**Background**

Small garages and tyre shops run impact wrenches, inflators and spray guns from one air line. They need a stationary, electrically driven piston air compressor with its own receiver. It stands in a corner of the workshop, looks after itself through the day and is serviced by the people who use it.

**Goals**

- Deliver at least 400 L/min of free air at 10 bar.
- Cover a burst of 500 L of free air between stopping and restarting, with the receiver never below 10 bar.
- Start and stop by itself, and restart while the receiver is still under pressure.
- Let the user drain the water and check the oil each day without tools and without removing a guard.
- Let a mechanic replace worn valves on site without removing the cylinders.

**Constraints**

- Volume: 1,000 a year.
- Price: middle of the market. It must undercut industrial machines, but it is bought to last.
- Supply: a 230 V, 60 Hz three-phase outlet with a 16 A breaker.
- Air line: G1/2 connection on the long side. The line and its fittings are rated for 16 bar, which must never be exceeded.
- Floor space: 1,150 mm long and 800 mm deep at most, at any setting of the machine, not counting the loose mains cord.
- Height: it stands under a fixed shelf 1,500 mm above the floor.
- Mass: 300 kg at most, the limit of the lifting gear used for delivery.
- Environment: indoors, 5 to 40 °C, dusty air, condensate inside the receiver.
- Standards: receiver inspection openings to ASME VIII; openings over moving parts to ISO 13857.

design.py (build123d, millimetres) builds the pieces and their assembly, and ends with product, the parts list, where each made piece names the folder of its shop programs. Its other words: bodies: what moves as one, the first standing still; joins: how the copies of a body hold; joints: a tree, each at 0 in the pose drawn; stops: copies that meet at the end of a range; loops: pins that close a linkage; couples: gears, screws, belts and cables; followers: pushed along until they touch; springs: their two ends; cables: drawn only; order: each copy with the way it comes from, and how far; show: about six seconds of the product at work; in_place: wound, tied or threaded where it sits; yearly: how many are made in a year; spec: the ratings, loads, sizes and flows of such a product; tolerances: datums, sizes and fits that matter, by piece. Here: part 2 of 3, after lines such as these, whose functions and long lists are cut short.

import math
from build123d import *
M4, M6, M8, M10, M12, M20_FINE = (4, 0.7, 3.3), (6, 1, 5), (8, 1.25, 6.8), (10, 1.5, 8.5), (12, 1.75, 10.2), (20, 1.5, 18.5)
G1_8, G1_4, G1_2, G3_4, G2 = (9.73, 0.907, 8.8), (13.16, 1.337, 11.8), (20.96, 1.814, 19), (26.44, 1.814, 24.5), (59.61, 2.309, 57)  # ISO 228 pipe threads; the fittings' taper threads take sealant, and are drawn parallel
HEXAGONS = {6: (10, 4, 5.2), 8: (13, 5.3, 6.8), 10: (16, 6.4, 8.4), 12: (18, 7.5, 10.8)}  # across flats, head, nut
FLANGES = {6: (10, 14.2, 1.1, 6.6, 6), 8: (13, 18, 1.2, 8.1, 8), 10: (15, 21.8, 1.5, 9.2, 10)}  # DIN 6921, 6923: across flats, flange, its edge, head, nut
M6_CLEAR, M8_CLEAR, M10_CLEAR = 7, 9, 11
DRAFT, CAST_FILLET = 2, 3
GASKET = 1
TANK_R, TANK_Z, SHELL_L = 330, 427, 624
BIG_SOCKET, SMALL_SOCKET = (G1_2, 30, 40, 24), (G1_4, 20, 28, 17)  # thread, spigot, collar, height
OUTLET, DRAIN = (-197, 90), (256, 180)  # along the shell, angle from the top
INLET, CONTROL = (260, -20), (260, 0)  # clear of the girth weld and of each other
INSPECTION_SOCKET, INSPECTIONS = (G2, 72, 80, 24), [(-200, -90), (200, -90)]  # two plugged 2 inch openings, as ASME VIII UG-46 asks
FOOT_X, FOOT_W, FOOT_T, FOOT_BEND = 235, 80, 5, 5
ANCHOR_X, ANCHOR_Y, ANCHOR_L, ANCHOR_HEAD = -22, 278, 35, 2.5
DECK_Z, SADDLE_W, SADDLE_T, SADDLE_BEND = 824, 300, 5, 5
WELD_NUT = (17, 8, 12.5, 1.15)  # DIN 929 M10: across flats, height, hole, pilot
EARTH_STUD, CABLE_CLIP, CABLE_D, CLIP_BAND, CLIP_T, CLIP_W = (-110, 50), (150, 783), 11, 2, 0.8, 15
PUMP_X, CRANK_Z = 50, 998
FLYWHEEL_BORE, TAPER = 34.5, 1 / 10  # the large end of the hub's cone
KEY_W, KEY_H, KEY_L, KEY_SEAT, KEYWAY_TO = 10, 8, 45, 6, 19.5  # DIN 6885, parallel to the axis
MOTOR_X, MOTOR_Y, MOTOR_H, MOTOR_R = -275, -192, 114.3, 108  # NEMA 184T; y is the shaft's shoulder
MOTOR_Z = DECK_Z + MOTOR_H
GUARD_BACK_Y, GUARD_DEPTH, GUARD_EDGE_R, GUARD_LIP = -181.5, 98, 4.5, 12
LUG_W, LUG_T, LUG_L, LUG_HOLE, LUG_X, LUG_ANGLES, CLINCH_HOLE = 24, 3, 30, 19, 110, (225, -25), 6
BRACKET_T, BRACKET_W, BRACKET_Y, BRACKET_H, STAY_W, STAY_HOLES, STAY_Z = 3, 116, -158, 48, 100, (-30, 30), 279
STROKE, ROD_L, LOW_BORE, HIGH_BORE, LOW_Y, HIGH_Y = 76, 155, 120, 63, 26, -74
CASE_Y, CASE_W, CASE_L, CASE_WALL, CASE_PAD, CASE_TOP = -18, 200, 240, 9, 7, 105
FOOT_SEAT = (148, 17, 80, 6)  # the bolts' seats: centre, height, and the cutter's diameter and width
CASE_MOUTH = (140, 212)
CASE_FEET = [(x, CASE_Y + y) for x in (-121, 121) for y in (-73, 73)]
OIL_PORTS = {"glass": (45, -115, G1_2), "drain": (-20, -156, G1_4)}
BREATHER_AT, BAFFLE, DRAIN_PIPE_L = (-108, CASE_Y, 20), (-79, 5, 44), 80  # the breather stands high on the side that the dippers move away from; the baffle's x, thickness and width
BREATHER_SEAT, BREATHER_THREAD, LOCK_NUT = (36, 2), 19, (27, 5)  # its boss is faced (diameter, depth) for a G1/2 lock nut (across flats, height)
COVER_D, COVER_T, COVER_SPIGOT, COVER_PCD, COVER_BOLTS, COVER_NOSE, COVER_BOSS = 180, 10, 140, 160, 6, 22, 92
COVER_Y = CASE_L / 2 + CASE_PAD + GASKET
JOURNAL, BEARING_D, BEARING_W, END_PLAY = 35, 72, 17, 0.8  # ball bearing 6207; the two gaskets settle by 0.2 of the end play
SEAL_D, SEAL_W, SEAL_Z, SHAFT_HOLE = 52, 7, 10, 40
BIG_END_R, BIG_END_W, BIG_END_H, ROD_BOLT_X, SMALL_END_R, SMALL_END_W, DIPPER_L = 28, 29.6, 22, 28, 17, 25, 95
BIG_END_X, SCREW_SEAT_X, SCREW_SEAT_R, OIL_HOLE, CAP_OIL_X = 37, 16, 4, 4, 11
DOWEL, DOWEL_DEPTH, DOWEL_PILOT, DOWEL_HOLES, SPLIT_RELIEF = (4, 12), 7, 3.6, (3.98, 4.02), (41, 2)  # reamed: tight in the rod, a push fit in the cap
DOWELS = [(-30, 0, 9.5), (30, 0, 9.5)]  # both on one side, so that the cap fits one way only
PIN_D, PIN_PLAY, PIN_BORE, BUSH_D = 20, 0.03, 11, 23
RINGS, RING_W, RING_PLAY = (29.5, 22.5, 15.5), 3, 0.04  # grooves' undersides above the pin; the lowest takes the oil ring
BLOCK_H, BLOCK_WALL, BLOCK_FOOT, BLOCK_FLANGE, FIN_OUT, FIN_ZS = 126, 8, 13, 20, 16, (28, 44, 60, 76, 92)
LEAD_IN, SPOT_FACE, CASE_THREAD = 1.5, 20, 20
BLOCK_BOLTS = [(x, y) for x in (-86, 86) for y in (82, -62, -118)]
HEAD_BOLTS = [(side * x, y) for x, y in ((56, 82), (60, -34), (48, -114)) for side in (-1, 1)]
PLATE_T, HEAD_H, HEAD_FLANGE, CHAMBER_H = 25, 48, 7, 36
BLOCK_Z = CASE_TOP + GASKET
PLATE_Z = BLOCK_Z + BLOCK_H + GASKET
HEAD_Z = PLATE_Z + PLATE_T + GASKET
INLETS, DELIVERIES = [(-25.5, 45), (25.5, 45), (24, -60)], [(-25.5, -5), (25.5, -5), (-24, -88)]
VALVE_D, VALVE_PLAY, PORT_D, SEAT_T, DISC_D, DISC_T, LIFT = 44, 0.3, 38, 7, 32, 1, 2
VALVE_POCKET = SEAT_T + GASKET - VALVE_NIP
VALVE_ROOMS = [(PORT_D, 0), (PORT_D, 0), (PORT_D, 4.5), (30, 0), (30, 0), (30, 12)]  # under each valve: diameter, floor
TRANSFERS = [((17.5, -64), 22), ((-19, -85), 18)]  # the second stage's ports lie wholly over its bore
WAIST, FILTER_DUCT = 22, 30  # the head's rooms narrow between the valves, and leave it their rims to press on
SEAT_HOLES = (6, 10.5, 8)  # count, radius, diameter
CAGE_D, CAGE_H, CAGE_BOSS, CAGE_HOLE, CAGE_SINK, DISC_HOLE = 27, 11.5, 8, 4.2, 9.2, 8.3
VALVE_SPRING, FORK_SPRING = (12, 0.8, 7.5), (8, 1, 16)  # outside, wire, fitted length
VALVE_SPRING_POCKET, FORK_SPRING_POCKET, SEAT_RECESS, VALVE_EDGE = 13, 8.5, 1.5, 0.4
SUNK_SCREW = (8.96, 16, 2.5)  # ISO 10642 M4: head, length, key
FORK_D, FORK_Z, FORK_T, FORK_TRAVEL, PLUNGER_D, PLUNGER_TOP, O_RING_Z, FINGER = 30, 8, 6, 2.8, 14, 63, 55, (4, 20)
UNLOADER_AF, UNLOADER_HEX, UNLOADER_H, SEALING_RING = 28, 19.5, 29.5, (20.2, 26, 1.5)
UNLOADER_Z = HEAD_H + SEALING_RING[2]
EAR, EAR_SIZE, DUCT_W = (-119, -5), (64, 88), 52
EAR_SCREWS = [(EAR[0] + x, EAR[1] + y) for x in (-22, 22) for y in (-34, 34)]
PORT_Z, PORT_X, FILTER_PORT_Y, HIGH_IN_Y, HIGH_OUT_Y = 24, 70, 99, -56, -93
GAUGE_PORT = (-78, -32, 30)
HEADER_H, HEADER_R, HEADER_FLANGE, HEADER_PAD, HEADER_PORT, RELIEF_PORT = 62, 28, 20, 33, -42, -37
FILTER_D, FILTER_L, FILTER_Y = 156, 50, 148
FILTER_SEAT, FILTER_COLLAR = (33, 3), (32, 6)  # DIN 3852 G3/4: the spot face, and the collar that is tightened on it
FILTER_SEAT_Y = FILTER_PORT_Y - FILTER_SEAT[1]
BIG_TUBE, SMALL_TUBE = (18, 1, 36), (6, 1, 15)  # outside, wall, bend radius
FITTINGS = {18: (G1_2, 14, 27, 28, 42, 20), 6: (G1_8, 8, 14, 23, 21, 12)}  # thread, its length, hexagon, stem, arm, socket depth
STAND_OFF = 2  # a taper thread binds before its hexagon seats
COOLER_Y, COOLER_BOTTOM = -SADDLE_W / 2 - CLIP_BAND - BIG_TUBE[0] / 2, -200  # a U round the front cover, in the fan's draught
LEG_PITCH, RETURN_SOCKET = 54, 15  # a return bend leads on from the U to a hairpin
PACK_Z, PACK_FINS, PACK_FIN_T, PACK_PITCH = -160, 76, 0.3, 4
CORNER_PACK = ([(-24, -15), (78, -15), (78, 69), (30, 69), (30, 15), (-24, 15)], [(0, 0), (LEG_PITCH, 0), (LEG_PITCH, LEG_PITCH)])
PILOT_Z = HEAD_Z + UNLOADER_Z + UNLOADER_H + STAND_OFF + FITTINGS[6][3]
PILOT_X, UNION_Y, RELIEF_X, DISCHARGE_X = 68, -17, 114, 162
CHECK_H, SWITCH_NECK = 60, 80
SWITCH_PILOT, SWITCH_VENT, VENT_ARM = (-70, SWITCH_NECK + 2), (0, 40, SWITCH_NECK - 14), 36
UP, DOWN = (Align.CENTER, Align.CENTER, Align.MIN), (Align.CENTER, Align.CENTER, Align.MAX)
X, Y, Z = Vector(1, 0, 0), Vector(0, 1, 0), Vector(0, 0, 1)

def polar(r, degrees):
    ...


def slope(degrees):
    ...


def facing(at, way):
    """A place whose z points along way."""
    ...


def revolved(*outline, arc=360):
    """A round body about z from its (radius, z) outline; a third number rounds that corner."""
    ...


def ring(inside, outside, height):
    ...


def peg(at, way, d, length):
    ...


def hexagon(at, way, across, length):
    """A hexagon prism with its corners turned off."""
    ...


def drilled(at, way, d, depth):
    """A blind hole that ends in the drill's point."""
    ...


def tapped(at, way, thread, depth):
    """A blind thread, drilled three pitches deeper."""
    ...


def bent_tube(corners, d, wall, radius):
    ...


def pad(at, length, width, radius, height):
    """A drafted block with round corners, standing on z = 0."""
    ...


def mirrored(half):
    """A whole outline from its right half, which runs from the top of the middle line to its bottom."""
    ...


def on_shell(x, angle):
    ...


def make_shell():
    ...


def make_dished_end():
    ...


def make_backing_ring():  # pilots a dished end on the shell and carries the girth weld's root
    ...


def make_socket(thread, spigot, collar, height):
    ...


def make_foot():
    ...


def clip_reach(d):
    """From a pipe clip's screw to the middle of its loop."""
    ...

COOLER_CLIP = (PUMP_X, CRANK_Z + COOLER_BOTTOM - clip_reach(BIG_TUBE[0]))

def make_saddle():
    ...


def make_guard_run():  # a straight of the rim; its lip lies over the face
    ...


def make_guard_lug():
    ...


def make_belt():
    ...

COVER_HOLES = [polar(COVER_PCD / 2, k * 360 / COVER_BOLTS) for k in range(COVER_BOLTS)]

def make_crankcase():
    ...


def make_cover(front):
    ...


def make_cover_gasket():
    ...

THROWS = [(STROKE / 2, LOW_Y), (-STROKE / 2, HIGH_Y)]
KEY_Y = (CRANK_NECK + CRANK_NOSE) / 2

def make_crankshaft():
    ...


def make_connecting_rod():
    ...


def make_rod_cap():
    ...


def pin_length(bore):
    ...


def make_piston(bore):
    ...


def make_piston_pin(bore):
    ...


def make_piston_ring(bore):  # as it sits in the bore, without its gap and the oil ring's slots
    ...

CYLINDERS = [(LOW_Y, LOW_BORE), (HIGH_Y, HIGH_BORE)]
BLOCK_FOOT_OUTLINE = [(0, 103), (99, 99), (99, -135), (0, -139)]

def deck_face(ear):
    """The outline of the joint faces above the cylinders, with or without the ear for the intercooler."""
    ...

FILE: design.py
def block_body(stock=0):
    """The outside as cast; it is drawn from the sand along x, so the flanges thin toward their sides."""
    with BuildPart() as body:
        with BuildSketch(Plane.XY.offset(-2 * stock)) as foot:
            Polygon(*mirrored(BLOCK_FOOT_OUTLINE), align=None)
            fillet([v for v in foot.vertices() if abs(v.X) > 1], 12)
        extrude(amount=BLOCK_FOOT + 5 + 2 * stock)
        with BuildSketch(Plane.XY.offset(BLOCK_H - BLOCK_FLANGE - 3)):
            add(deck_face(False))
        extrude(amount=BLOCK_FLANGE + 3 + 2 * stock)
        with BuildSketch(Plane.XZ):
            Polygon(*mirrored([(0, BLOCK_H - BLOCK_FLANGE - 2), (100, BLOCK_H - BLOCK_FLANGE + 1), (100, BLOCK_FOOT + 1), (0, BLOCK_FOOT + 4)]), align=None)
        extrude(amount=CASE_L, both=True, mode=Mode.SUBTRACT)
        for y, bore in CYLINDERS:  # finned barrels
            r = bore / 2 + BLOCK_WALL
            fins = [p for z in FIN_ZS for p in ((r, z - 4.3, CAST_FILLET), (r + FIN_OUT, z - 1.8), (r + FIN_OUT, z + 1.8), (r, z + 4.3, CAST_FILLET))]
            add(Pos(0, y) * revolved((0, BLOCK_FOOT), (r, BLOCK_FOOT), *fins, (r, BLOCK_H - 1), (0, BLOCK_H - 1)))
        fillet(body.edges().filter_by(GeomType.ELLIPSE).filter_by(lambda e: e.is_interior), CAST_FILLET)
    return body.part


def make_cylinder_block():
    with BuildPart() as block:
        add(block_body())
        for y, bore in CYLINDERS:  # the chamfer leads the rings in
            add(Pos(0, y) * revolved((0, 0), (bore / 2 + LEAD_IN, 0), (bore / 2, LEAD_IN), (bore / 2, BLOCK_H), (0, BLOCK_H)), mode=Mode.SUBTRACT)
        add([peg((x, y, 0), Z, M10_CLEAR, BLOCK_FOOT) for x, y in BLOCK_BOLTS], mode=Mode.SUBTRACT)
        add([peg((x, y, BLOCK_FOOT), Z, SPOT_FACE, 6) for x, y in BLOCK_BOLTS], mode=Mode.SUBTRACT)
        add([peg((x, y, BLOCK_H), -Z, M10[0], BLOCK_FLANGE + 3) for x, y in HEAD_BOLTS], mode=Mode.SUBTRACT)
    return block.part


def make_base_gasket():
    with BuildPart() as gasket:
        with BuildSketch():
            with Locations((0, CASE_Y)):
                RectangleRounded(CASE_W - 2, CASE_L - 2, 12)
                RectangleRounded(*CASE_MOUTH, 14, mode=Mode.SUBTRACT)
            with Locations(*BLOCK_BOLTS):
                Circle(M10_CLEAR / 2, mode=Mode.SUBTRACT)
        extrude(amount=GASKET)
    return gasket.part


def make_cylinder_gasket():
    with BuildPart() as gasket:
        with BuildSketch():
            add(deck_face(False))
            for y, bore in CYLINDERS:
                with Locations((0, y)):
                    Circle(bore / 2 + 0.5, mode=Mode.SUBTRACT)
            with Locations(*HEAD_BOLTS):
                Circle(M10_CLEAR / 2, mode=Mode.SUBTRACT)
        extrude(amount=GASKET)
    return gasket.part


def plate_body(stock=0):
    with BuildPart() as plate:
        extrude(deck_face(True), PLATE_T + stock, taper=1)
        if stock:
            extrude(deck_face(True), -stock, taper=DRAFT)
    return plate.part


def make_valve_plate():
    with BuildPart() as plate:
        add(plate_body())
        with Locations(Pos(0, 0, PLATE_T)):
            for at, (d, floor) in zip(INLETS + DELIVERIES, VALVE_ROOMS):
                with Locations(at):
                    CounterBoreHole(d / 2, VALVE_D / 2, VALVE_POCKET, PLATE_T - floor)
            for at, d in TRANSFERS:
                with Locations(at):
                    Hole(d / 2)
            with Locations(EAR):
                Hole(PORT_D / 2)
            with Locations(*HEAD_BOLTS):
                Hole(M10_CLEAR / 2)
            with Locations(*EAR_SCREWS):
                Hole(M8_CLEAR / 2)
    return plate.part


DUCT_END = DELIVERIES[0][0] - PORT_D - 1


def duct():
    with BuildSketch() as plan:
        SlotCenterPoint(((EAR[0] + DUCT_END) / 2, EAR[1]), EAR, PORT_D)
    return plan.sketch


def chambers(with_duct=True):
    """The head's four air rooms: first inlet, first delivery with its duct, second inlet, second delivery."""
    wide = duct()
    with BuildSketch() as plan:
        with Locations(*INLETS, *DELIVERIES):
            Circle(PORT_D / 2)
        SlotCenterPoint((0, INLETS[0][1]), INLETS[1], WAIST)
        with Locations((0, INLETS[0][1] + 16)):
            RectangleRounded(FILTER_DUCT, 46, 8)
        SlotCenterPoint(((DUCT_END + DELIVERIES[1][0]) / 2, EAR[1]), DELIVERIES[1], WAIST)
        if with_duct:
            add(wide)
    return plan.sketch


def make_head_gasket():
    with BuildPart() as gasket:
        with BuildSketch():
            add(deck_face(True))
            add(chambers(), mode=Mode.SUBTRACT)
            with Locations(*HEAD_BOLTS):
                Circle(M10_CLEAR / 2, mode=Mode.SUBTRACT)
            with Locations(*EAR_SCREWS):
                Circle(M8_CLEAR / 2, mode=Mode.SUBTRACT)
        extrude(amount=GASKET)
    return gasket.part


def head_body(stock=0):
    """The outside as cast; stock lies on its joint face and its top."""
    top = HEAD_H + stock
    with BuildPart() as head:
        extrude(deck_face(True), HEAD_FLANGE, taper=DRAFT)
        if stock:
            extrude(deck_face(True), -stock, taper=DRAFT)
        add([pad((0, 14), 112, 140, 10, top), pad((0, -72), 98, 108, 16, top), pad((0, FILTER_PORT_Y - 20), 54, 40, 8, top)])
        add(pad((PORT_X - 18, (HIGH_IN_Y + HIGH_OUT_Y) / 2), 36, 80, 4, HEAD_H - 6))  # pad of the second stage's ports
        add([pad((0, y), 2 * x, 7, 3, HEAD_H - 3) for x, y in ((66, -65), (64, -78), (62, -91), (70, 31), (70, 44), (70, 57))])  # cooling ribs
        add([pad((x, -112), 7, 42, 3, HEAD_H - 3) for x in (-24, -8, 8, 24)])
        with BuildSketch():
            with Locations(*HEAD_BOLTS):
                Circle(13)
        extrude(amount=top, taper=DRAFT)
        with BuildPart() as elbow:  # leads the first stage's air out and down to the intercooler
            with BuildSketch():
                SlotCenterPoint((EAR[0] / 2, EAR[1]), EAR, DUCT_W)
            extrude(amount=HEAD_H - 2, taper=DRAFT)
            fillet(elbow.edges().group_by(Axis.Z)[-1], DUCT_W / 2 - 4)
        add(pad((GAUGE_PORT[0] + 8, GAUGE_PORT[1] + 10), 36, 20, 4, GAUGE_PORT[2] + 10))
    return head.part


def head_rooms():
    with BuildPart() as rooms:
        extrude(duct(), CHAMBER_H, taper=DRAFT)
        fillet(rooms.edges().group_by(Axis.Z)[-1], 12)
        extrude(chambers(False), CHAMBER_H, taper=DRAFT)
    return rooms.part


HEAD_PORTS = [((0, FILTER_PORT_Y, PORT_Z), -Y, G3_4, 24), ((PORT_X, HIGH_IN_Y, PORT_Z), -X, G1_2, 17), ((PORT_X, HIGH_OUT_Y, PORT_Z), -X, G1_2, 17),
              (GAUGE_PORT, Y, G1_8, 20)]  # mouth, way in, thread, its depth
HEAD_PASSAGES = [((PORT_X, HIGH_IN_Y, PORT_Z), -X, 14, 40), ((PORT_X, HIGH_OUT_Y, PORT_Z), -X, 14, 88)]


def make_cylinder_head():
    with BuildPart() as head:
        add(head_body())
        add(head_rooms(), mode=Mode.SUBTRACT)
        add([peg((x, y, 0), Z, M10_CLEAR, HEAD_H) for x, y in HEAD_BOLTS], mode=Mode.SUBTRACT)
        add([peg((x, y, 0), Z, M8_CLEAR, HEAD_FLANGE + 1) for x, y in EAR_SCREWS], mode=Mode.SUBTRACT)
        add([peg((x, y, CHAMBER_H - 1), Z, M20_FINE[0], HEAD_H) for x, y in INLETS], mode=Mode.SUBTRACT)
        add([peg(at, way, thread[0], depth) for at, way, thread, depth in (HEAD_PORTS[0], HEAD_PORTS[3])], mode=Mode.SUBTRACT)
        add(peg(*HEAD_PORTS[0][:2], *FILTER_SEAT), mode=Mode.SUBTRACT)
        add([tapped(*port) for port in HEAD_PORTS[1:3]], mode=Mode.SUBTRACT)
        add([drilled(*passage) for passage in HEAD_PASSAGES], mode=Mode.SUBTRACT)
    return head.part


SEAT_R, SEAT_HOLE_AT = (VALVE_D - VALVE_PLAY) / 2, [polar(SEAT_HOLES[1], k * 360 / SEAT_HOLES[0]) for k in range(SEAT_HOLES[0])]
CAGE_FRONT = [(CAGE_BOSS / 2, 0), (CAGE_BOSS / 2, DISC_T + LIFT), (CAGE_D / 2, DISC_T + LIFT)]


def make_valve_seat():  # drops into its pocket, face down for an inlet and face up for a delivery
    with BuildPart() as seat:
        Cylinder(SEAT_R, SEAT_T, align=UP)
        chamfer(seat.edges().filter_by(GeomType.CIRCLE), VALVE_EDGE)
        add([peg((x, y, 0), Z, SEAT_HOLES[2], SEAT_T) for x, y in SEAT_HOLE_AT], mode=Mode.SUBTRACT)
        Cylinder(FORK_SPRING_POCKET / 2, SEAT_RECESS, align=UP, mode=Mode.SUBTRACT)  # locates the fork's spring
        Cylinder(M4[0] / 2, SEAT_T, align=UP, mode=Mode.SUBTRACT)
    return seat.part


def make_valve_cage():  # screwed to the seat; its boss guides the disc and its face limits the lift
    with BuildPart() as cage:
        add(revolved((0, 0), *CAGE_FRONT, (CAGE_D / 2, CAGE_H), (0, CAGE_H)))
        add(ring(CAGE_BOSS, VALVE_SPRING_POCKET, DISC_T + VALVE_SPRING[2]), mode=Mode.SUBTRACT)
        with Locations((0, 0, CAGE_H)):
            CounterSinkHole(CAGE_HOLE / 2, CAGE_SINK / 2, counter_sink_angle=90)
    return cage.part


def make_valve_disc():
    return ring(DISC_HOLE, DISC_D, DISC_T)


def make_valve_gasket():
    return ring(PORT_D, 2 * SEAT_R, GASKET)


def make_spring(outside, wire, length):
    return ring(outside - 2 * wire, outside, length)


FINGERS = SEAT_HOLE_AT[::2]
PLUNGER_R, O_RING_ROOT, O_RING_W = PLUNGER_D / 2 - 0.03, 5.3, 2.6
FORK_FOOT = [(6.25, FORK_TRAVEL), (6.25, FORK_Z), (FORK_D / 2, FORK_Z)]
PLUNGER = [(PLUNGER_R - 0.6, PLUNGER_TOP), (PLUNGER_R, PLUNGER_TOP - 0.6), (PLUNGER_R, FORK_Z + FORK_T), (FORK_D / 2, FORK_Z + FORK_T)]
FINGER_HOLE = FINGER[0] - 0.02


def make_unloader_fork():  # z = 0 is the back of the inlet valve's seat
    with BuildPart() as fork:
        add(revolved((0, FORK_TRAVEL), *FORK_FOOT, *PLUNGER[::-1], (0, PLUNGER_TOP)))
        add(Pos(0, 0, O_RING_Z - O_RING_W / 2) * ring(2 * O_RING_ROOT, FORK_D, O_RING_W), mode=Mode.SUBTRACT)
        Cylinder(FORK_SPRING_POCKET / 2, FORK_SPRING[2] - SEAT_RECESS, align=UP, mode=Mode.SUBTRACT)
        add([peg((x, y, 0), Z, FINGER_HOLE, FORK_Z + FORK_T) for x, y in FINGERS], mode=Mode.SUBTRACT)
    return fork.part

UNLOADER_THREAD, UNLOADER_ROOF = HEAD_H - CHAMBER_H, PLUNGER_TOP - GASKET - UNLOADER_Z
UNLOADER_CAP = [(9, UNLOADER_H), (10, UNLOADER_H - 1), (10, UNLOADER_HEX), (13.5, UNLOADER_HEX), (17, UNLOADER_HEX - 2)]
UNLOADER_RELIEF = (8.8, 3)  # radius and width, behind the thread

UNLOADER_TIP = [(UNLOADER_RELIEF[0], -UNLOADER_THREAD), (M20_FINE[0] / 2, 1.2 - UNLOADER_THREAD)]
UNLOADER_BORE = [(PLUNGER_D / 2 + 0.6, -UNLOADER_THREAD), (PLUNGER_D / 2, 1.6 - UNLOADER_THREAD), (PLUNGER_D / 2, UNLOADER_ROOF), (G1_8[0] / 2, UNLOADER_ROOF)]


def make_unloader_body():
    with BuildPart() as body:
        with BuildSketch():
            RegularPolygon(UNLOADER_AF / 2, 6, major_radius=False)
        extrude(amount=UNLOADER_H)
        add(revolved((0, UNLOADER_H), *UNLOADER_CAP, (UNLOADER_CAP[-1][0], 0), (0, 0)), mode=Mode.INTERSECT)
        add(revolved((0, -UNLOADER_THREAD), *UNLOADER_TIP, (M20_FINE[0] / 2, -UNLOADER_RELIEF[1]), (0, -UNLOADER_RELIEF[1])))
        Cylinder(*UNLOADER_RELIEF, align=DOWN)
        add(revolved((0, -UNLOADER_THREAD), *UNLOADER_BORE, (G1_8[0] / 2, UNLOADER_H), (0, UNLOADER_H)), mode=Mode.SUBTRACT)
    return body.part


def header_body(stock=0):
    """The outside of the intercooler's inlet header; z = 0 is its joint face, and it hangs below."""
    with BuildPart() as header:
        with BuildSketch(Plane.XY.offset(stock)):
            RectangleRounded(*[side + 2 * stock * slope(DRAFT) for side in EAR_SIZE], 10)
        extrude(amount=-HEADER_FLANGE - stock, taper=DRAFT)
        with BuildSketch(Plane.XY.offset(-HEADER_FLANGE)):
            Circle(HEADER_R)
            RectangleRounded(34, HEADER_PAD, 3, align=(Align.CENTER, Align.MAX))
        extrude(amount=HEADER_FLANGE - HEADER_H, taper=DRAFT)
        with BuildSketch(Plane.XY.offset(-HEADER_FLANGE)):
            with Locations(*[Rot(0, 0, a) * Pos(HEADER_R, 0) for a in (0, 24, 78, 102, 156, 204, 336)]):
                Rectangle(7, 6)  # ribs
        extrude(amount=HEADER_FLANGE - HEADER_H + 4, taper=1.5)
    return header.part


def header_room(reach=0):
    return revolved((0, reach), (PORT_D / 2 + reach * slope(DRAFT), reach), (PORT_D / 2 - 2, 8 - HEADER_H, 4), (0, 8 - HEADER_H))


HEADER_PORTS = [((0, -HEADER_PAD, HEADER_PORT), Y, G1_2, 24), ((-HEADER_R, 0, RELIEF_PORT), X, G1_4, 16)]


def make_cooler_header():
    with BuildPart() as header:
        add(header_body())
        add(header_room(), mode=Mode.SUBTRACT)
        add([peg((x - EAR[0], y - EAR[1], 0), -Z, M8[0], HEADER_FLANGE) for x, y in EAR_SCREWS], mode=Mode.SUBTRACT)
        add([peg(at, way, thread[0], depth) for at, way, thread, depth in HEADER_PORTS], mode=Mode.SUBTRACT)
    return header.part


def make_header_gasket():
    with BuildPart() as gasket:
        with BuildSketch():
            RectangleRounded(*EAR_SIZE, 10)
            Circle(PORT_D / 2, mode=Mode.SUBTRACT)
            with Locations(*[(x - EAR[0], y - EAR[1]) for x, y in EAR_SCREWS]):
                Circle(M8_CLEAR / 2, mode=Mode.SUBTRACT)
        extrude(amount=GASKET)
    return gasket.part


# ---------------------------------------------------------------- tubes: corners of their centre lines, from the crankshaft's axis
PUMP = Vector(PUMP_X, 0, CRANK_Z)
HEADER_AT = Vector(*EAR, PLATE_Z - GASKET)
BIG_SEAT, SMALL_SEAT = (FITTINGS[d][4] - FITTINGS[d][5] for d in (18, 6))  # a fitting's middle to the tube's end
COOLER_START = HEADER_AT + (0, -HEADER_PAD - STAND_OFF, HEADER_PORT)
HIGH_IN = Vector(PORT_X + STAND_OFF + FITTINGS[18][3], HIGH_IN_Y, HEAD_Z + PORT_Z)
HIGH_OUT = Vector(DISCHARGE_X, HIGH_OUT_Y, HEAD_Z + PORT_Z)
CHECK, SWITCH = (Pos(0, 0, TANK_Z) * on_shell(*place) * Pos(0, 0, BIG_SOCKET[3] + STAND_OFF) for place in (INLET, CONTROL))
CHECK_AT, CHECK_TOP, SWITCH_AT = (place.position - PUMP for place in (CHECK, CHECK * Pos(0, 0, CHECK_H), SWITCH))
CHECK_WAY = Y.rotate(Axis.X, INLET[1])
PILOTS, UNION = [Vector(x, y, PILOT_Z) for x, y in INLETS], Vector(PILOT_X, UNION_Y, PILOT_Z)
PILOT_PORT = SWITCH_AT + (0, *SWITCH_PILOT)

COOLER_IN, COOLER_OUT = (Vector(x, COOLER_Y, COOLER_START.Z) for x in (EAR[0], -EAR[0]))
RISER_FOOT = Vector(HIGH_IN.X, HIGH_IN_Y, COOLER_START.Z)
HAIRPIN_IN, HAIRPIN_OUT = (COOLER_OUT + at for at in CORNER_PACK[1][1:])
RISER_WAY = (RISER_FOOT - HAIRPIN_OUT).normalized()
STUB_L = COOLER_START.Y - COOLER_Y - 2 * BIG_SEAT
COOLER_LINE = [COOLER_IN - Z * BIG_SEAT, *[(end.X, COOLER_Y, COOLER_BOTTOM) for end in (COOLER_IN, COOLER_OUT)], COOLER_OUT - Z * BIG_SEAT]
HAIRPIN_LINE = [HAIRPIN_IN - Z * BIG_SEAT, *[(end.X, end.Y, COOLER_BOTTOM) for end in (HAIRPIN_IN, HAIRPIN_OUT)], HAIRPIN_OUT - Z * BIG_SEAT]
RISER_LINE = [HAIRPIN_OUT + RISER_WAY * BIG_SEAT, RISER_FOOT, HIGH_IN - Z * BIG_SEAT]
DISCHARGE_LINE = [end + CHECK_WAY * out for end, out in ((HIGH_OUT, BIG_SEAT), (HIGH_OUT, 360), (CHECK_TOP, 120), (CHECK_TOP, BIG_SEAT))]  # long legs take up its growth
VENT_LINE = [end + X * (VENT_ARM + out) for end, outs in ((CHECK_TOP, (-FITTINGS[6][5], 40)), (SWITCH_AT + SWITCH_VENT, (40, -FITTINGS[6][5]))) for out in outs]
LINK_LINE = [PILOTS[0] - Y * SMALL_SEAT, PILOTS[0] - Y * 73.5, PILOTS[1] - Y * 73.5, PILOTS[1] - Y * SMALL_SEAT]
LINK_R, LOOP_R = (PILOTS[1].X - PILOTS[0].X) / 2, (PILOT_X - PILOTS[1].X) / 2
LOOP_LINE = [PILOTS[1] + Y * SMALL_SEAT, PILOTS[1] + Y * 50, (PILOT_X, PILOTS[1].Y + 50, PILOT_Z), UNION + Y * SMALL_SEAT]
BRANCH_LINE = [PILOTS[2] + X * SMALL_SEAT, (PILOT_X, PILOTS[2].Y, PILOT_Z), UNION - Y * SMALL_SEAT]
FEED_LINE = [UNION - Z * SMALL_SEAT, UNION - Z * 42, UNION + (62, 0, -42), (PILOT_X + 62, UNION_Y, 60), (PILOT_PORT.X + 48, PILOT_PORT.Y, 0),
             PILOT_PORT + (48, 0, -36), PILOT_PORT - Z * 36, PILOT_PORT + Z * FITTINGS[6][5]]


def make_cooler_tube():
    return bent_tube(COOLER_LINE, *BIG_TUBE)


def make_hairpin_tube():
    return bent_tube(HAIRPIN_LINE, *BIG_TUBE[:2], LEG_PITCH / 2)


def make_cooler_stub():
    return ring(BIG_TUBE[0] - 2 * BIG_TUBE[1], BIG_TUBE[0], STUB_L)


def make_riser_tube():
    return bent_tube(RISER_LINE, *BIG_TUBE)


def flanges(outline):
    """A fin's first and last edge along the draught."""
    return [outline[1:3], [outline[0], outline[-1]]]


def make_fin_pack(outline, tubes):  # each fin's two flanges and its collars reach the next
    length = (PACK_FINS - 1) * PACK_PITCH + PACK_FIN_T
    with BuildPart() as pack:
        with BuildSketch(*[Plane.XY.offset(k * PACK_PITCH) for k in range(PACK_FINS)]):
            Polygon(*outline, align=None)
        extrude(amount=PACK_FIN_T)
        for (x, front), (x, back) in flanges(outline):
            with Locations((x - math.copysign(PACK_FIN_T / 2, x), (front + back) / 2)):
                Box(PACK_FIN_T, back - front, length, align=UP)
        with Locations(*tubes):
            Cylinder(BIG_TUBE[0] / 2 + PACK_FIN_T, length, align=UP)
            Cylinder(BIG_TUBE[0] / 2, length, align=UP, mode=Mode.SUBTRACT)
    return pack.part


def make_vent_tube():  # empties the discharge tube, and through the second stage the intercooler, at each stop
    return bent_tube(VENT_LINE, *SMALL_TUBE)


def make_discharge_tube():
    return bent_tube(DISCHARGE_LINE, *BIG_TUBE)


def make_link_tube():
    return bent_tube(LINK_LINE, *SMALL_TUBE[:2], LINK_R)


def make_loop_tube():
    return bent_tube(LOOP_LINE, *SMALL_TUBE[:2], LOOP_R)


def make_branch_tube():
    return bent_tube(BRANCH_LINE, *SMALL_TUBE)


def make_feed_tube():
    return bent_tube(FEED_LINE, *SMALL_TUBE)


# ---------------------------------------------------------------- bought parts
def make_hex_bolt(d, length):
    with BuildPart() as bolt:
        add(hexagon((0, 0, 0), Z, *HEXAGONS[d][:2]))
        add(revolved((0, 0), (d / 2, 0), (d / 2, 0.6 - length), (d / 2 - 0.6, -length), (0, -length)))
    return bolt.part


def make_socket_screw(d, length, key, head=0):
    with BuildPart() as screw:
        Cylinder(d / 2, length, align=DOWN)
        if head:
            Cylinder(head / 2, d, align=UP)
        with BuildSketch(Plane.XY.offset(d if head else 0)):
            RegularPolygon(key / 2, 6, major_radius=False)
        extrude(amount=-0.55 * d, mode=Mode.SUBTRACT)
    return screw.part


def make_nut(d):
    with BuildPart() as nut:
        add(hexagon((0, 0, 0), Z, HEXAGONS[d][0], HEXAGONS[d][2]))
        Hole(d / 2)
    return nut.part


def flanged_hexagon(d, height):
    across, flange, edge = FLANGES[d][:3]
    return [hexagon((0, 0, 0), Z, across, height), revolved((0, 0), (flange / 2, 0), (flange / 2, edge), (0, edge + 0.22 * flange))]


def make_flange_bolt(d, length):
    with BuildPart() as bolt:
        add([*flanged_hexagon(d, FLANGES[d][3]), peg((0, 0, 0), -Z, d, length)])
    return bolt.part


def make_flange_nut(d):  # without the teeth under its flange
    with BuildPart() as nut:
        add(flanged_hexagon(d, FLANGES[d][4]))
        Hole(d / 2)
    return nut.part


def make_clinch_stud():
    return revolved((0, 0), (CLINCH_HOLE / 2, 0), (CLINCH_HOLE / 2, 20), (0, 20))


def make_weld_nut():
    across, height, hole, pilot = WELD_NUT
    with BuildPart() as nut:
        add([hexagon((0, 0, 0), Z, across, height), peg((0, 0, 0), -Z, hole - 0.2, pilot)])
        Hole(M10[0] / 2)
    return nut.part


def make_sunk_screw():
    head, length, key = SUNK_SCREW
    with BuildPart() as screw:
        add(revolved((0, 0), (head / 2, 0), (M4[0] / 2, (M4[0] - head) / 2), (M4[0] / 2, -length), (0, -length)))
        with BuildSketch():
            RegularPolygon(key / 2, 6, major_radius=False)
        extrude(amount=-1.8, mode=Mode.SUBTRACT)
    return screw.part


def clip_loop(d):
    """The middle of a P-clip's loop, from under its screw; the loop lies along x."""
    return Vector(0, clip_reach(d), d / 2 + CLIP_BAND)


def make_clip_band(d):  # without its second leaf under the screw
    x, reach, r = clip_loop(d)
    with BuildPart() as band:
        with BuildSketch(Plane.YZ):
            with Locations((reach, r)):
                Circle(r)
                Circle(r - CLIP_T, mode=Mode.SUBTRACT)
            Rectangle(reach, 2 * CLIP_T, align=Align.MIN, mode=Mode.SUBTRACT)
            Polygon((-CLIP_W / 2, 0), (reach, 0), (reach, CLIP_T), (-CLIP_W / 2, CLIP_T), align=None)
        extrude(amount=CLIP_W / 2, both=True)
        Hole(M6_CLEAR / 2, CLIP_T)
    return band.part


def make_clip_liner(d):
    return facing(clip_loop(d) - X * CLIP_W / 2, X) * ring(d, d + 2 * (CLIP_BAND - CLIP_T), CLIP_W)


TERMINAL_T, BARREL_AT, SLEEVE_END, TOOTHED_WASHER = 0.8, (10.2, 0, 2), (21.5, 0, 2), (6.4, 11, 0.7)


def make_ring_terminal():
    with BuildPart() as terminal:
        with BuildSketch():
            Circle(6)
            Rectangle(10.8, 3.4, align=(Align.MIN, Align.CENTER))
            Circle(3.2, mode=Mode.SUBTRACT)
        extrude(amount=TERMINAL_T)
        add(facing(BARREL_AT, X) * ring(2.4, 4, 4.8))
    return terminal.part


def make_terminal_sleeve():
    with BuildPart() as sleeve:
        add(facing(SLEEVE_END, -X) * ring(4.06, 4.9, 10.5))
        fillet(sleeve.edges().filter_by(GeomType.CIRCLE).group_by(Axis.X)[-1].sort_by(SortBy.RADIUS)[-1], 0.2)
    return sleeve.part


def make_small_end_bush():
    with BuildPart() as bush:
        add(Pos(0, 0, -SMALL_END_W / 2) * ring(PIN_D, BUSH_D, SMALL_END_W))
        add(peg((0, 0, 0), Y, OIL_HOLE, BUSH_D), mode=Mode.SUBTRACT)  # pressed in line with the rod's oil hole
    return bush.part


def make_pin(d, length):
    return revolved((0, 0), (d / 2 - 0.4, 0), (d / 2, 0.4), (d / 2, length - 0.4), (d / 2 - 0.4, length), (0, length))


def make_foot_bolt():
    return revolved((0, -ANCHOR_L), (4.2, -ANCHOR_L), (5, 0.8 - ANCHOR_L), (5, 0), (17.5, 0), (16, ANCHOR_HEAD), (0, ANCHOR_HEAD))


def make_bearing_ring(outer):  # the outer ring with its groove, or the inner ring with its balls as one torus
    with BuildPart() as race:
        add(ring(60, BEARING_D, BEARING_W) if outer else ring(JOURNAL, 47, BEARING_W))
        with Locations((0, 0, BEARING_W / 2)):
            Torus((JOURNAL + BEARING_D) / 4, 5.55 if outer else 5.53, mode=Mode.SUBTRACT if outer else Mode.ADD)
    return race.part


def make_key():
    with BuildPart() as key:
        with BuildSketch():
            SlotOverall(KEY_L, KEY_W)
        extrude(amount=KEY_H)
    return key.part


def make_circlip():
    with BuildPart() as clip:
        add(ring(16.4, 21, 1))
        with Locations((0, -10, 0)):
            Box(5, 10, 3, mode=Mode.SUBTRACT)
    return clip.part


def make_o_ring():
    with BuildPart() as seal:
        Torus(6, 1)
    return seal.part


def make_shaft_seal():
    r, out = JOURNAL / 2, SEAL_D / 2
    return revolved((r + 1.5, 0), (out - 0.6, 0), (out, 0.7), (out, SEAL_W), (out - 2.2, SEAL_W), (out - 2.2, 2), (r + 2.2, 2), (r + 2.2, 6.6), (r + 1.6, 6.6), (r - 0.05, 5), (r + 1.5, 2))


def make_fitting(tube, arms, stem=None):
    """A compression fitting about its middle, with a nut on each arm; stem is the way its male thread points."""
    thread, long, across, reach, arm, depth = FITTINGS[tube]
    body, bore, nut = tube * 1.2 + 3, tube * 0.8 - 0.8, (1.25 * tube + 4.5, depth - 2)
    with BuildPart() as fitting:
        Sphere(body / 2 + 0.5, rotation=(35, 25, 0))
        for way in arms:
            add([peg((0, 0, 0), way, body, arm), hexagon(way * arm, -way, *nut)])
        if stem:
            add([peg((0, 0, 0), stem, body, reach), hexagon(stem * reach, -stem, across, long * 0.7), peg(stem * reach, stem, thread[0], long)])
            add(peg(stem * -bore / 2, stem, bore, reach + long + bore), mode=Mode.SUBTRACT)
        else:
            Sphere(bore / 2 + 0.4, rotation=(35, 25, 0), mode=Mode.SUBTRACT)
        for way in arms:
            add([peg((0, 0, 0), way, bore - 0.2, arm), peg(way * arm, -way, tube, depth)], mode=Mode.SUBTRACT)
    return fitting.part


def make_straight_fitting():
    thread, long, across, reach, arm, depth = FITTINGS[18]
    with BuildPart() as fitting:
        add([peg((0, 0, 0), -Z, thread[0], long), hexagon((0, 0, 0), Z, across, 10), peg((0, 0, 0), Z, 24.6, arm), hexagon(Z * arm, -Z, 27, depth - 2)])
        add([peg(Z * arm, -Z, 14, arm + long), peg(Z * arm, -Z, 18, depth)], mode=Mode.SUBTRACT)
    return fitting.part


def make_return_bend():  # origin at the floor of one socket
    d, wall = BIG_TUBE[:2]
    rise = LEG_PITCH / 2 + 4
    with BuildPart() as bend:
        add(bent_tube([(0, 0, 0), (0, 0, rise), (LEG_PITCH, 0, rise), (LEG_PITCH, 0, 0)], d, wall, LEG_PITCH / 2))
        with Locations((0, 0), (LEG_PITCH, 0)):
            add(revolved((d / 2 - wall, 0), (d / 2 + 0.04, 0), (d / 2 + 0.04, -RETURN_SOCKET), (d / 2 + wall, -RETURN_SOCKET), (d / 2 + wall, 1), (d / 2 - wall, 3)))
    return bend.part


def make_blanking_plug():
    with BuildPart() as plug:
        add([peg((0, 0, 0), -Z, SMALL_TUBE[0], FITTINGS[6][5]), hexagon((0, 0, 0), Z, 11, 5)])
    return plug.part


TEE_END, TEE_TOP = DISCHARGE_X - FITTINGS[18][3] - STAND_OFF - RELIEF_X, 19


def make_outlet_tee():
    """Street tee about its middle: male toward -x, female toward +x, and a small port on top."""
    reach = RELIEF_X - PORT_X - STAND_OFF
    with BuildPart() as tee:
        add([peg(X * TEE_END, -X, 28, TEE_END + reach), peg(X * TEE_END, -X, 34, 9), hexagon(X * -reach, X, 27, 10), peg(X * -reach, -X, G1_2[0], 14), peg((0, 0, 0), Z, 21, TEE_TOP)])
        add([peg(X * TEE_END, -X, G1_2[0], 15), peg(X * TEE_END, -X, 14, 2 * reach), peg((0, 0, 0), Z, G1_4[0], TEE_TOP)], mode=Mode.SUBTRACT)
    return tee.part


RELIEF_ARM, RELIEF_UP = 35, 24


def make_street_elbow():
    """About its corner: male toward +x, female upward."""
    with BuildPart() as elbow:
        Sphere(10.5, rotation=(35, 25, 0))
        add([peg((0, 0, 0), X, 17, RELIEF_ARM), peg(X * RELIEF_ARM, X, G1_4[0], 10), peg((0, 0, 0), Z, 20, RELIEF_UP), peg(Z * RELIEF_UP, -Z, 22, 5)])
        add([peg((0, 0, 0), X, 8, 2 * RELIEF_ARM), peg(Z * -4, Z, 9, RELIEF_UP), peg(Z * RELIEF_UP, -Z, G1_4[0], 12)], mode=Mode.SUBTRACT)
    return elbow.part


def make_relief_valve(pull_ring=True):
    with BuildPart() as valve:
        add([peg((0, 0, 0), -Z, G1_4[0], 10), hexagon((0, 0, 0), Z, 17, 7), peg((0, 0, 0), Z, 14, 19)])
        if pull_ring:
            add(peg((0, 0, 0), Z, 4, 31))
            with Locations(Location((0, 0, 21.5), (90, -45, 0))):
                Torus(8.5, 0.8)
        else:
            add(hexagon(Z * 17, Z, 14, 7))
        add(peg(Z * -10, Z, 6, 12), mode=Mode.SUBTRACT)
    return valve.part


def make_drain_cock():
    with BuildPart() as cock:
        add([peg((0, 0, 0), -Z, G1_4[0], 10), hexagon((0, 0, 0), Z, 15, 10), revolved((0, 10), (3.5, 10), (3.5, 16), (6, 18), (6, 22), (4, 24), (0, 24))])
        add([peg(Z * -10, Z, 5, 14), peg(Z * 24, -Z, 3, 10)], mode=Mode.SUBTRACT)
    return cock.part


def vent_port(at):
    """A compression port for the vent tube, along x: its metal, and the tube's socket."""
    mouth = Vector(at) + X * VENT_ARM
    return [peg(at, X, 10, VENT_ARM), hexagon(mouth, -X, 12, 10)], peg(mouth, -X, SMALL_TUBE[0], FITTINGS[6][5])


def make_check_valve():  # the vent port lies above its disc
    port, socket = vent_port(Z * CHECK_H)
    depth, arm = FITTINGS[18][5], FITTINGS[18][4]
    with BuildPart() as valve:
        add([peg((0, 0, 0), -Z, G1_2[0], 14), hexagon((0, 0, 0), Z, 27, 14), peg(Z * 14, Z, 28, CHECK_H), peg(Z * CHECK_H, Y, 24.6, arm), hexagon((0, arm, CHECK_H), -Y, 27, depth - 2), *port])
        add([socket, peg(Z * CHECK_H, X, 4, VENT_ARM), peg(Z * -14, Z, 14, CHECK_H + 21), peg(Z * CHECK_H, Y, 13.6, arm), peg((0, arm, CHECK_H), -Y, 18, depth)], mode=Mode.SUBTRACT)
    return valve.part


SWITCH_PORT_Z, SWITCH_PORT, SWITCH_GLANDS = 40, 24, [(x, 70, SWITCH_NECK + 40) for x in (-16, 16)]

def make_pressure_switch():
    port, socket = vent_port(SWITCH_VENT)
    with BuildPart() as switch:
        with Locations((0, 0, SWITCH_NECK)):
            Box(68, 108, 86, align=UP)
        fillet(switch.edges().filter_by(Axis.Z) + switch.edges().group_by(Axis.Z)[-1], 10)
        add([peg((0, 0, 0), -Z, G1_2[0], 14), hexagon((0, 0, 0), Z, 27, 14), peg(Z * 14, Z, 26, SWITCH_NECK - 14), peg((0, -20, SWITCH_NECK + 86), Z, 22, 12)])
        add([peg(Z * SWITCH_PORT_Z, way, 20, SWITCH_PORT) for way in (X, Y)] + [hexagon(at, -Y, 22, 18) for at in SWITCH_GLANDS])
        add([hexagon((0, *SWITCH_PILOT), Z, 14, 30), peg((0, SWITCH_PILOT[0], SWITCH_PILOT[1] + 22), Y, 11, 20)])  # pilot valve
        add([peg(Vector(SWITCH_VENT) - Z * 8, Z, 16, 24), *port])  # vent valve, open while the contacts are
        add([socket, peg(Z * -14, Z, 10, 66), peg((0, *SWITCH_PILOT), Z, SMALL_TUBE[0], FITTINGS[6][5])], mode=Mode.SUBTRACT)
        for way in (X, Y):
            add([peg(Z * SWITCH_PORT_Z, way, 6, SWITCH_PORT), peg(Z * SWITCH_PORT_Z + way * SWITCH_PORT, -way, G1_4[0], 12)], mode=Mode.SUBTRACT)
    return switch.part

def make_gauge():
    with BuildPart() as gauge:
        add([peg((0, 0, 0), -Z, G1_4[0], 10), hexagon((0, 0, 0), Z, 14, 32), revolved((0, 32), (25, 32), (25, 58), (22.5, 58), (22.5, 54), (0, 54))])
        with BuildSketch(Plane.XY.offset(54)):
            with PolarLocations(19, 11, -45, 270, endpoint=True):
                Rectangle(4, 0.8)
            SlotCenterPoint((-5, -5), (-11, -11), 1.6)
        extrude(amount=0.6)
    return gauge.part


def make_intake_filter():
    """Origin at the shoulder of its spigot; the canister lies along +z and draws air through the holes in its back."""
    back, r = FILTER_Y - FILTER_SEAT_Y, FILTER_D / 2
    with BuildPart() as canister:
        with Locations((0, 0, back)):
            Cylinder(r, FILTER_L, align=UP)
        fillet(canister.edges().group_by(Axis.Z)[-1], 6)
        add([peg((0, 0, 0), -Z, G3_4[0], 15), peg((0, 0, 0), Z, *FILTER_COLLAR), hexagon(Z * FILTER_COLLAR[1], Z, 32, 11)])
        add([peg((0, 0, 0), Z, 30, back), Pos(0, 0, back - 4) * ring(FILTER_D - 8, FILTER_D, 4)])
        add([peg(Z * (back + 1.5), Z, FILTER_D - 8, FILTER_L - 4), peg(Z * -15, Z, 20, back + 20)], mode=Mode.SUBTRACT)
        add([peg((*polar(r - 17, a), back), Z, 18, 2) for a in (-80, 40, 160)], mode=Mode.SUBTRACT)
    return canister.part


def make_taper_plug(thread, length, key):
    return make_socket_screw(thread[0], length, key)


def make_inspection_plug():
    with BuildPart() as plug:
        Cylinder(G2[0] / 2, 20, align=DOWN)
        Box(32, 32, 16, align=UP)
        chamfer(plug.edges().group_by(Axis.Z)[-1], 2)
    return plug.part


def make_drain_pipe():  # carries the oil out past the saddle's edge
    with BuildPart() as pipe:
        add([peg((0, 0, 0), -Z, G1_4[0], 10), hexagon((0, 0, 0), Z, 17, DRAIN_PIPE_L)])
        add([peg(Z * -10, Z, 9, DRAIN_PIPE_L), peg(Z * DRAIN_PIPE_L, -Z, G1_4[0], 13)], mode=Mode.SUBTRACT)
    return pipe.part


def make_oil_glass():
    with BuildPart() as glass:
        add([peg((0, 0, 0), -Z, G1_2[0], 12), hexagon((0, 0, 0), Z, 27, 8)])
        add([peg(Z * 8, -Z, 17, 2), peg(Z * -12, Z, 15, 15)], mode=Mode.SUBTRACT)
    return glass.part


def make_breather():  # also the oil filler
    with BuildPart() as breather:
        add([peg((0, 0, 0), -Z, G1_2[0], BREATHER_THREAD), hexagon((0, 0, 0), Z, 27, 9), peg((0, 0, 0), Z, 24, 52), peg(Z * 40, Y, 20, 40), peg((0, 40, 40), Y, 30, 14)])
        add([peg(Z * 47, -Z, 14, 47 + BREATHER_THREAD), peg(Z * 40, Y, 12, 49), peg((-15, 45, 40), X, 3, 30)], mode=Mode.SUBTRACT)
    return breather.part


def make_lock_nut():  # holds the breather with its cap upright
    with BuildPart() as nut:
        add(hexagon((0, 0, 0), Z, *LOCK_NUT))
        Hole(G1_2[0] / 2)
    return nut.part


def make_plug():
    with BuildPart() as plug:
        add(revolved((0, 0), (10, 0), (14, 20), (24, 40), (24, 90), (22, 90), (22, 120), (19, 120), (19, 92), (0, 92)))
        add([peg((*polar(11, a), 92), Z, 5, 24) for a in (0, 90, 180, 270)])
    return plug.part


# ---------------------------------------------------------------- places; the cranks stand level
TANK, AT_PUMP = Pos(0, 0, TANK_Z), Pos(PUMP)
FEET = [Pos(x, 0, 0) * Rot(0, 0, turn) for turn in (180, 0) for x in (-FOOT_X, FOOT_X)]
ANCHORS = [Pos(ANCHOR_X, 0) * foot * Pos(0, ANCHOR_Y, ANCHOR_HEAD) for foot in FEET]
MOTOR = Vector(MOTOR_X, MOTOR_Y, MOTOR_Z)
PIN_Z = math.sqrt(ROD_L**2 - (STROKE / 2) ** 2)


def toward_front(y, x=PUMP_X, z=CRANK_Z):
    """A place at y whose own x points right, y up and z toward the front."""
    return Location((x, y, z), (90, 0, 0))


GUARD = toward_front(GUARD_BACK_Y)
COVERS = [toward_front(CASE_Y - COVER_Y), toward_front(CASE_Y + COVER_Y) * Rot(0, 180, 0)]
BEARINGS = [cover * Pos(0, 0, -COVER_NOSE) for cover in COVERS]
RODS = [toward_front(y, PUMP_X + x) * Rot(0, 0, math.degrees(math.asin(x / ROD_L))) for x, y in THROWS]
PISTON_AT = [Pos(PUMP_X, y, CRANK_Z + PIN_Z) for y, bore in CYLINDERS]
PLATE, HEAD = AT_PUMP * Pos(0, 0, PLATE_Z), AT_PUMP * Pos(0, 0, HEAD_Z)
BACKS = [PLATE * Pos(x, y, PLATE_T) for x, y in INLETS]
SEATS = [back * Rot(180, 0, 0) for back in BACKS] + [PLATE * Pos(x, y, PLATE_T - SEAT_T) for x, y in DELIVERIES]
HEAD_SEATS = [HEAD * Pos(x, y, HEAD_H + (BRACKET_T if (x, y) in HEAD_BOLTS[-2:] else 0)) for x, y in HEAD_BOLTS]
HEADER = AT_PUMP * Pos(HEADER_AT)
RELIEF = HEADER * Pos(-HEADER_R - STAND_OFF - RELIEF_ARM, 0, RELIEF_PORT)
OUTLET_TEE = AT_PUMP * Pos(RELIEF_X, HIGH_OUT_Y, HIGH_OUT.Z)
OIL = {name: toward_front(CASE_Y + COVER_Y - GASKET, PUMP_X + x, CRANK_Z + z) * Rot(0, 180, 0) for name, (x, z, thread) in OIL_PORTS.items()}
BREATHER = AT_PUMP * Plane(origin=BREATHER_AT, x_dir=-Y, z_dir=-X).location * Pos(0, 0, -BREATHER_SEAT[1])
PLUG_AT = Vector(470, 440, 24)
CLIPS = [toward_front(-SADDLE_W / 2, *COOLER_CLIP), Plane(origin=(CABLE_CLIP[0], SADDLE_W / 2, CABLE_CLIP[1]), x_dir=-X, z_dir=Y).location]
EARTH = Location((*EARTH_STUD, DECK_Z + TOOTHED_WASHER[2]), (0, 0, -90))
INSIDE_SADDLE = facing(Z * -SADDLE_T, -Z)

if __name__ == "__main__":
    end, foot, big_socket, run, lug = make_dished_end(), make_foot(), make_socket(*BIG_SOCKET), make_guard_run(), make_guard_lug()
    rod, cap, belt, cover_gasket = make_connecting_rod(), make_rod_cap(), make_belt(), make_cover_gasket()
    seat, cage, disc, fork, unloader = make_valve_seat(), make_valve_cage(), make_valve_disc(), make_unloader_fork(), make_unloader_body()
    nut_10, washer_10, washer_8, nuts = make_nut(10), ring(10.5, 20, 2), ring(8.4, 24, 2), {d: make_flange_nut(d) for d in FLANGES}
    bolts = {size: make_hex_bolt(*size) for size in ((10, 35), (10, 30), (10, 100), (8, 25), (8, 20), (12, 35))}
    flange_bolts = {size: make_flange_bolt(*size) for size in ((8, 50), (6, 16))}
    screws = {length: make_socket_screw(8, length, 6, 13) for length in (40, 50)}
    tee, circlip, finger = make_fitting(6, [Y, -Y], -Z), make_circlip(), make_pin(*FINGER)
    assembly = Compound(children=[
        TANK * make_shell(),  # Shell-1
        *[TANK * facing(X * side * SHELL_L / 2, X * side) * end for side in (-1, 1)],  # Dished end
        *[TANK * on_shell(*place) * big_socket for place in (OUTLET, INLET, CONTROL)],  # Socket
        TANK * on_shell(*DRAIN) * make_socket(*SMALL_SOCKET),  # Drain socket-1
        *[TANK * facing(X * side * SHELL_L / 2, X) * make_backing_ring() for side in (-1, 1)],  # Backing ring
        *[TANK * on_shell(*place) * make_socket(*INSPECTION_SOCKET) for place in INSPECTIONS],  # Inspection socket
        *[TANK * on_shell(*place) * Pos(0, 0, INSPECTION_SOCKET[3] + STAND_OFF) * make_inspection_plug() for place in INSPECTIONS],  # Inspection plug
        *[place * foot for place in FEET],  # Foot
        Pos() * make_saddle(),  # Saddle-1
        *[Pos(PUMP_X + x, y, DECK_Z) * INSIDE_SADDLE * make_weld_nut() for x, y in CASE_FEET],  # Weld nut
        *[place * Rot(180, 0, 0) * make_foot_bolt() for place in ANCHORS],  # Foot bolt
        *[place * Pos(0, 0, FOOT_T) * ring(10.5, 30, 2.5) for place in ANCHORS],  # Foot washer
        *[place * Pos(0, 0, FOOT_T + 2.5) * nut_10 for place in ANCHORS],  # Foot nut
        TANK * on_shell(*DRAIN) * Pos(0, 0, SMALL_SOCKET[3] + STAND_OFF) * make_drain_cock(),  # Drain cock-1
        AT_PUMP * make_crankcase(),  # Crankcase-1
        *[Pos(PUMP_X + x, y, DECK_Z + FOOT_SEAT[1]) * washer_10 for x, y in CASE_FEET],  # Pump washer
        *[Pos(PUMP_X + x, y, DECK_Z + FOOT_SEAT[1] + 2) * bolts[10, 35] for x, y in CASE_FEET],  # Pump bolt, thread lock
        COVERS[0] * make_cover(True),  # Front cover-1
        COVERS[1] * make_cover(False),  # Rear cover-1
        *[cover * Pos(0, 0, -GASKET) * cover_gasket for cover in COVERS],  # Cover gasket
        *[cover * Pos(x, y, COVER_T) * bolts[8, 25] for cover in COVERS for x, y in COVER_HOLES],  # Cover bolt, thread lock
        COVERS[0] * facing(Z * (SEAL_Z + SEAL_W), -Z) * make_shaft_seal(),  # Shaft seal-1
        *[place * make_bearing_ring(True) for place in BEARINGS],  # Bearing outer ring
        *[place * make_bearing_ring(False) for place in BEARINGS],  # Bearing inner ring
        OIL["glass"] * make_oil_glass(),  # Oil glass-1
        OIL["drain"] * Pos(0, 0, STAND_OFF) * make_drain_pipe(),  # Oil drain pipe-1
        OIL["drain"] * Pos(0, 0, STAND_OFF + DRAIN_PIPE_L) * make_taper_plug(G1_4, 10, 7),  # Oil drain plug-1
        BREATHER * Pos(0, 0, LOCK_NUT[1] + STAND_OFF) * make_breather(),  # Breather-1
        BREATHER * make_lock_nut(),  # Breather nut-1
        AT_PUMP * make_crankshaft(),  # Crankshaft-1
        AT_PUMP * Plane(origin=(FLYWHEEL_BORE / 2 - KEY_SEAT, KEY_Y, 0), x_dir=Y, z_dir=X).location * make_key(),  # Key-1
        *[place * rod for place in RODS],  # Connecting rod
        *[place * Rot(0, 0, 180) * cap for place in RODS],  # Rod cap
        *[place * Pos(at) * facing(Y * DOWEL_DEPTH, -Y) * make_pin(*DOWEL) for place in RODS for at in DOWELS],  # Rod dowel
        *[place * facing((side * ROD_BOLT_X, BIG_END_H, 0), Y) * ring(8.4, 16, 1.6) for place in RODS for side in (-1, 1)],  # Rod washer
        *[place * facing((side * ROD_BOLT_X, BIG_END_H + 1.6, 0), Y) * screws[40] for place in RODS for side in (-1, 1)],  # Rod screw, thread lock
        *[place * Pos(0, ROD_L) * make_small_end_bush() for place in RODS],  # Small end bush
        PISTON_AT[0] * make_piston(LOW_BORE),  # Large piston-1
        PISTON_AT[1] * make_piston(HIGH_BORE),  # Small piston-1
        PISTON_AT[0] * Rot(90, 0, 0) * make_piston_pin(LOW_BORE),  # Long piston pin-1
        PISTON_AT[1] * Rot(90, 0, 0) * make_piston_pin(HIGH_BORE),  # Short piston pin-1
        *[place * facing(Y * side * (pin_length(bore) / 2 + 0.35), Y * side) * circlip for place, (y, bore) in zip(PISTON_AT, CYLINDERS) for side in (-1, 1)],  # Circlip
        *[PISTON_AT[0] * Pos(0, 0, z) * make_piston_ring(LOW_BORE) for z in RINGS[:2]],  # Large piston ring
        PISTON_AT[0] * Pos(0, 0, RINGS[2]) * make_piston_ring(LOW_BORE),  # Large oil ring-1
        *[PISTON_AT[1] * Pos(0, 0, z) * make_piston_ring(HIGH_BORE) for z in RINGS[:2]],  # Small piston ring
        PISTON_AT[1] * Pos(0, 0, RINGS[2]) * make_piston_ring(HIGH_BORE),  # Small oil ring-1
        AT_PUMP * Pos(0, 0, CASE_TOP) * make_base_gasket(),  # Base gasket-1
        AT_PUMP * Pos(0, 0, BLOCK_Z) * make_cylinder_block(),  # Cylinder block-1
        *[AT_PUMP * Pos(x, y, BLOCK_Z + BLOCK_FOOT) * bolts[10, 30] for x, y in BLOCK_BOLTS],  # Block bolt
        PLATE * Pos(0, 0, -GASKET) * make_cylinder_gasket(),  # Cylinder gasket-1
        PLATE * make_valve_plate(),  # Valve plate-1
        *[PLATE * Pos(x, y, PLATE_T - VALVE_POCKET) * make_valve_gasket() for x, y in INLETS + DELIVERIES],  # Valve gasket
        *[place * seat for place in SEATS],  # Valve seat
        *[place * Pos(0, 0, SEAT_T) * disc for place in SEATS],  # Valve disc
        *[place * Pos(0, 0, SEAT_T + DISC_T) * make_spring(*VALVE_SPRING) for place in SEATS],  # Valve spring
        *[place * Pos(0, 0, SEAT_T) * cage for place in SEATS],  # Valve cage
        *[place * Pos(0, 0, SEAT_T + CAGE_H - (CAGE_SINK - SUNK_SCREW[0]) / 2) * make_sunk_screw() for place in SEATS],  # Valve screw, thread lock
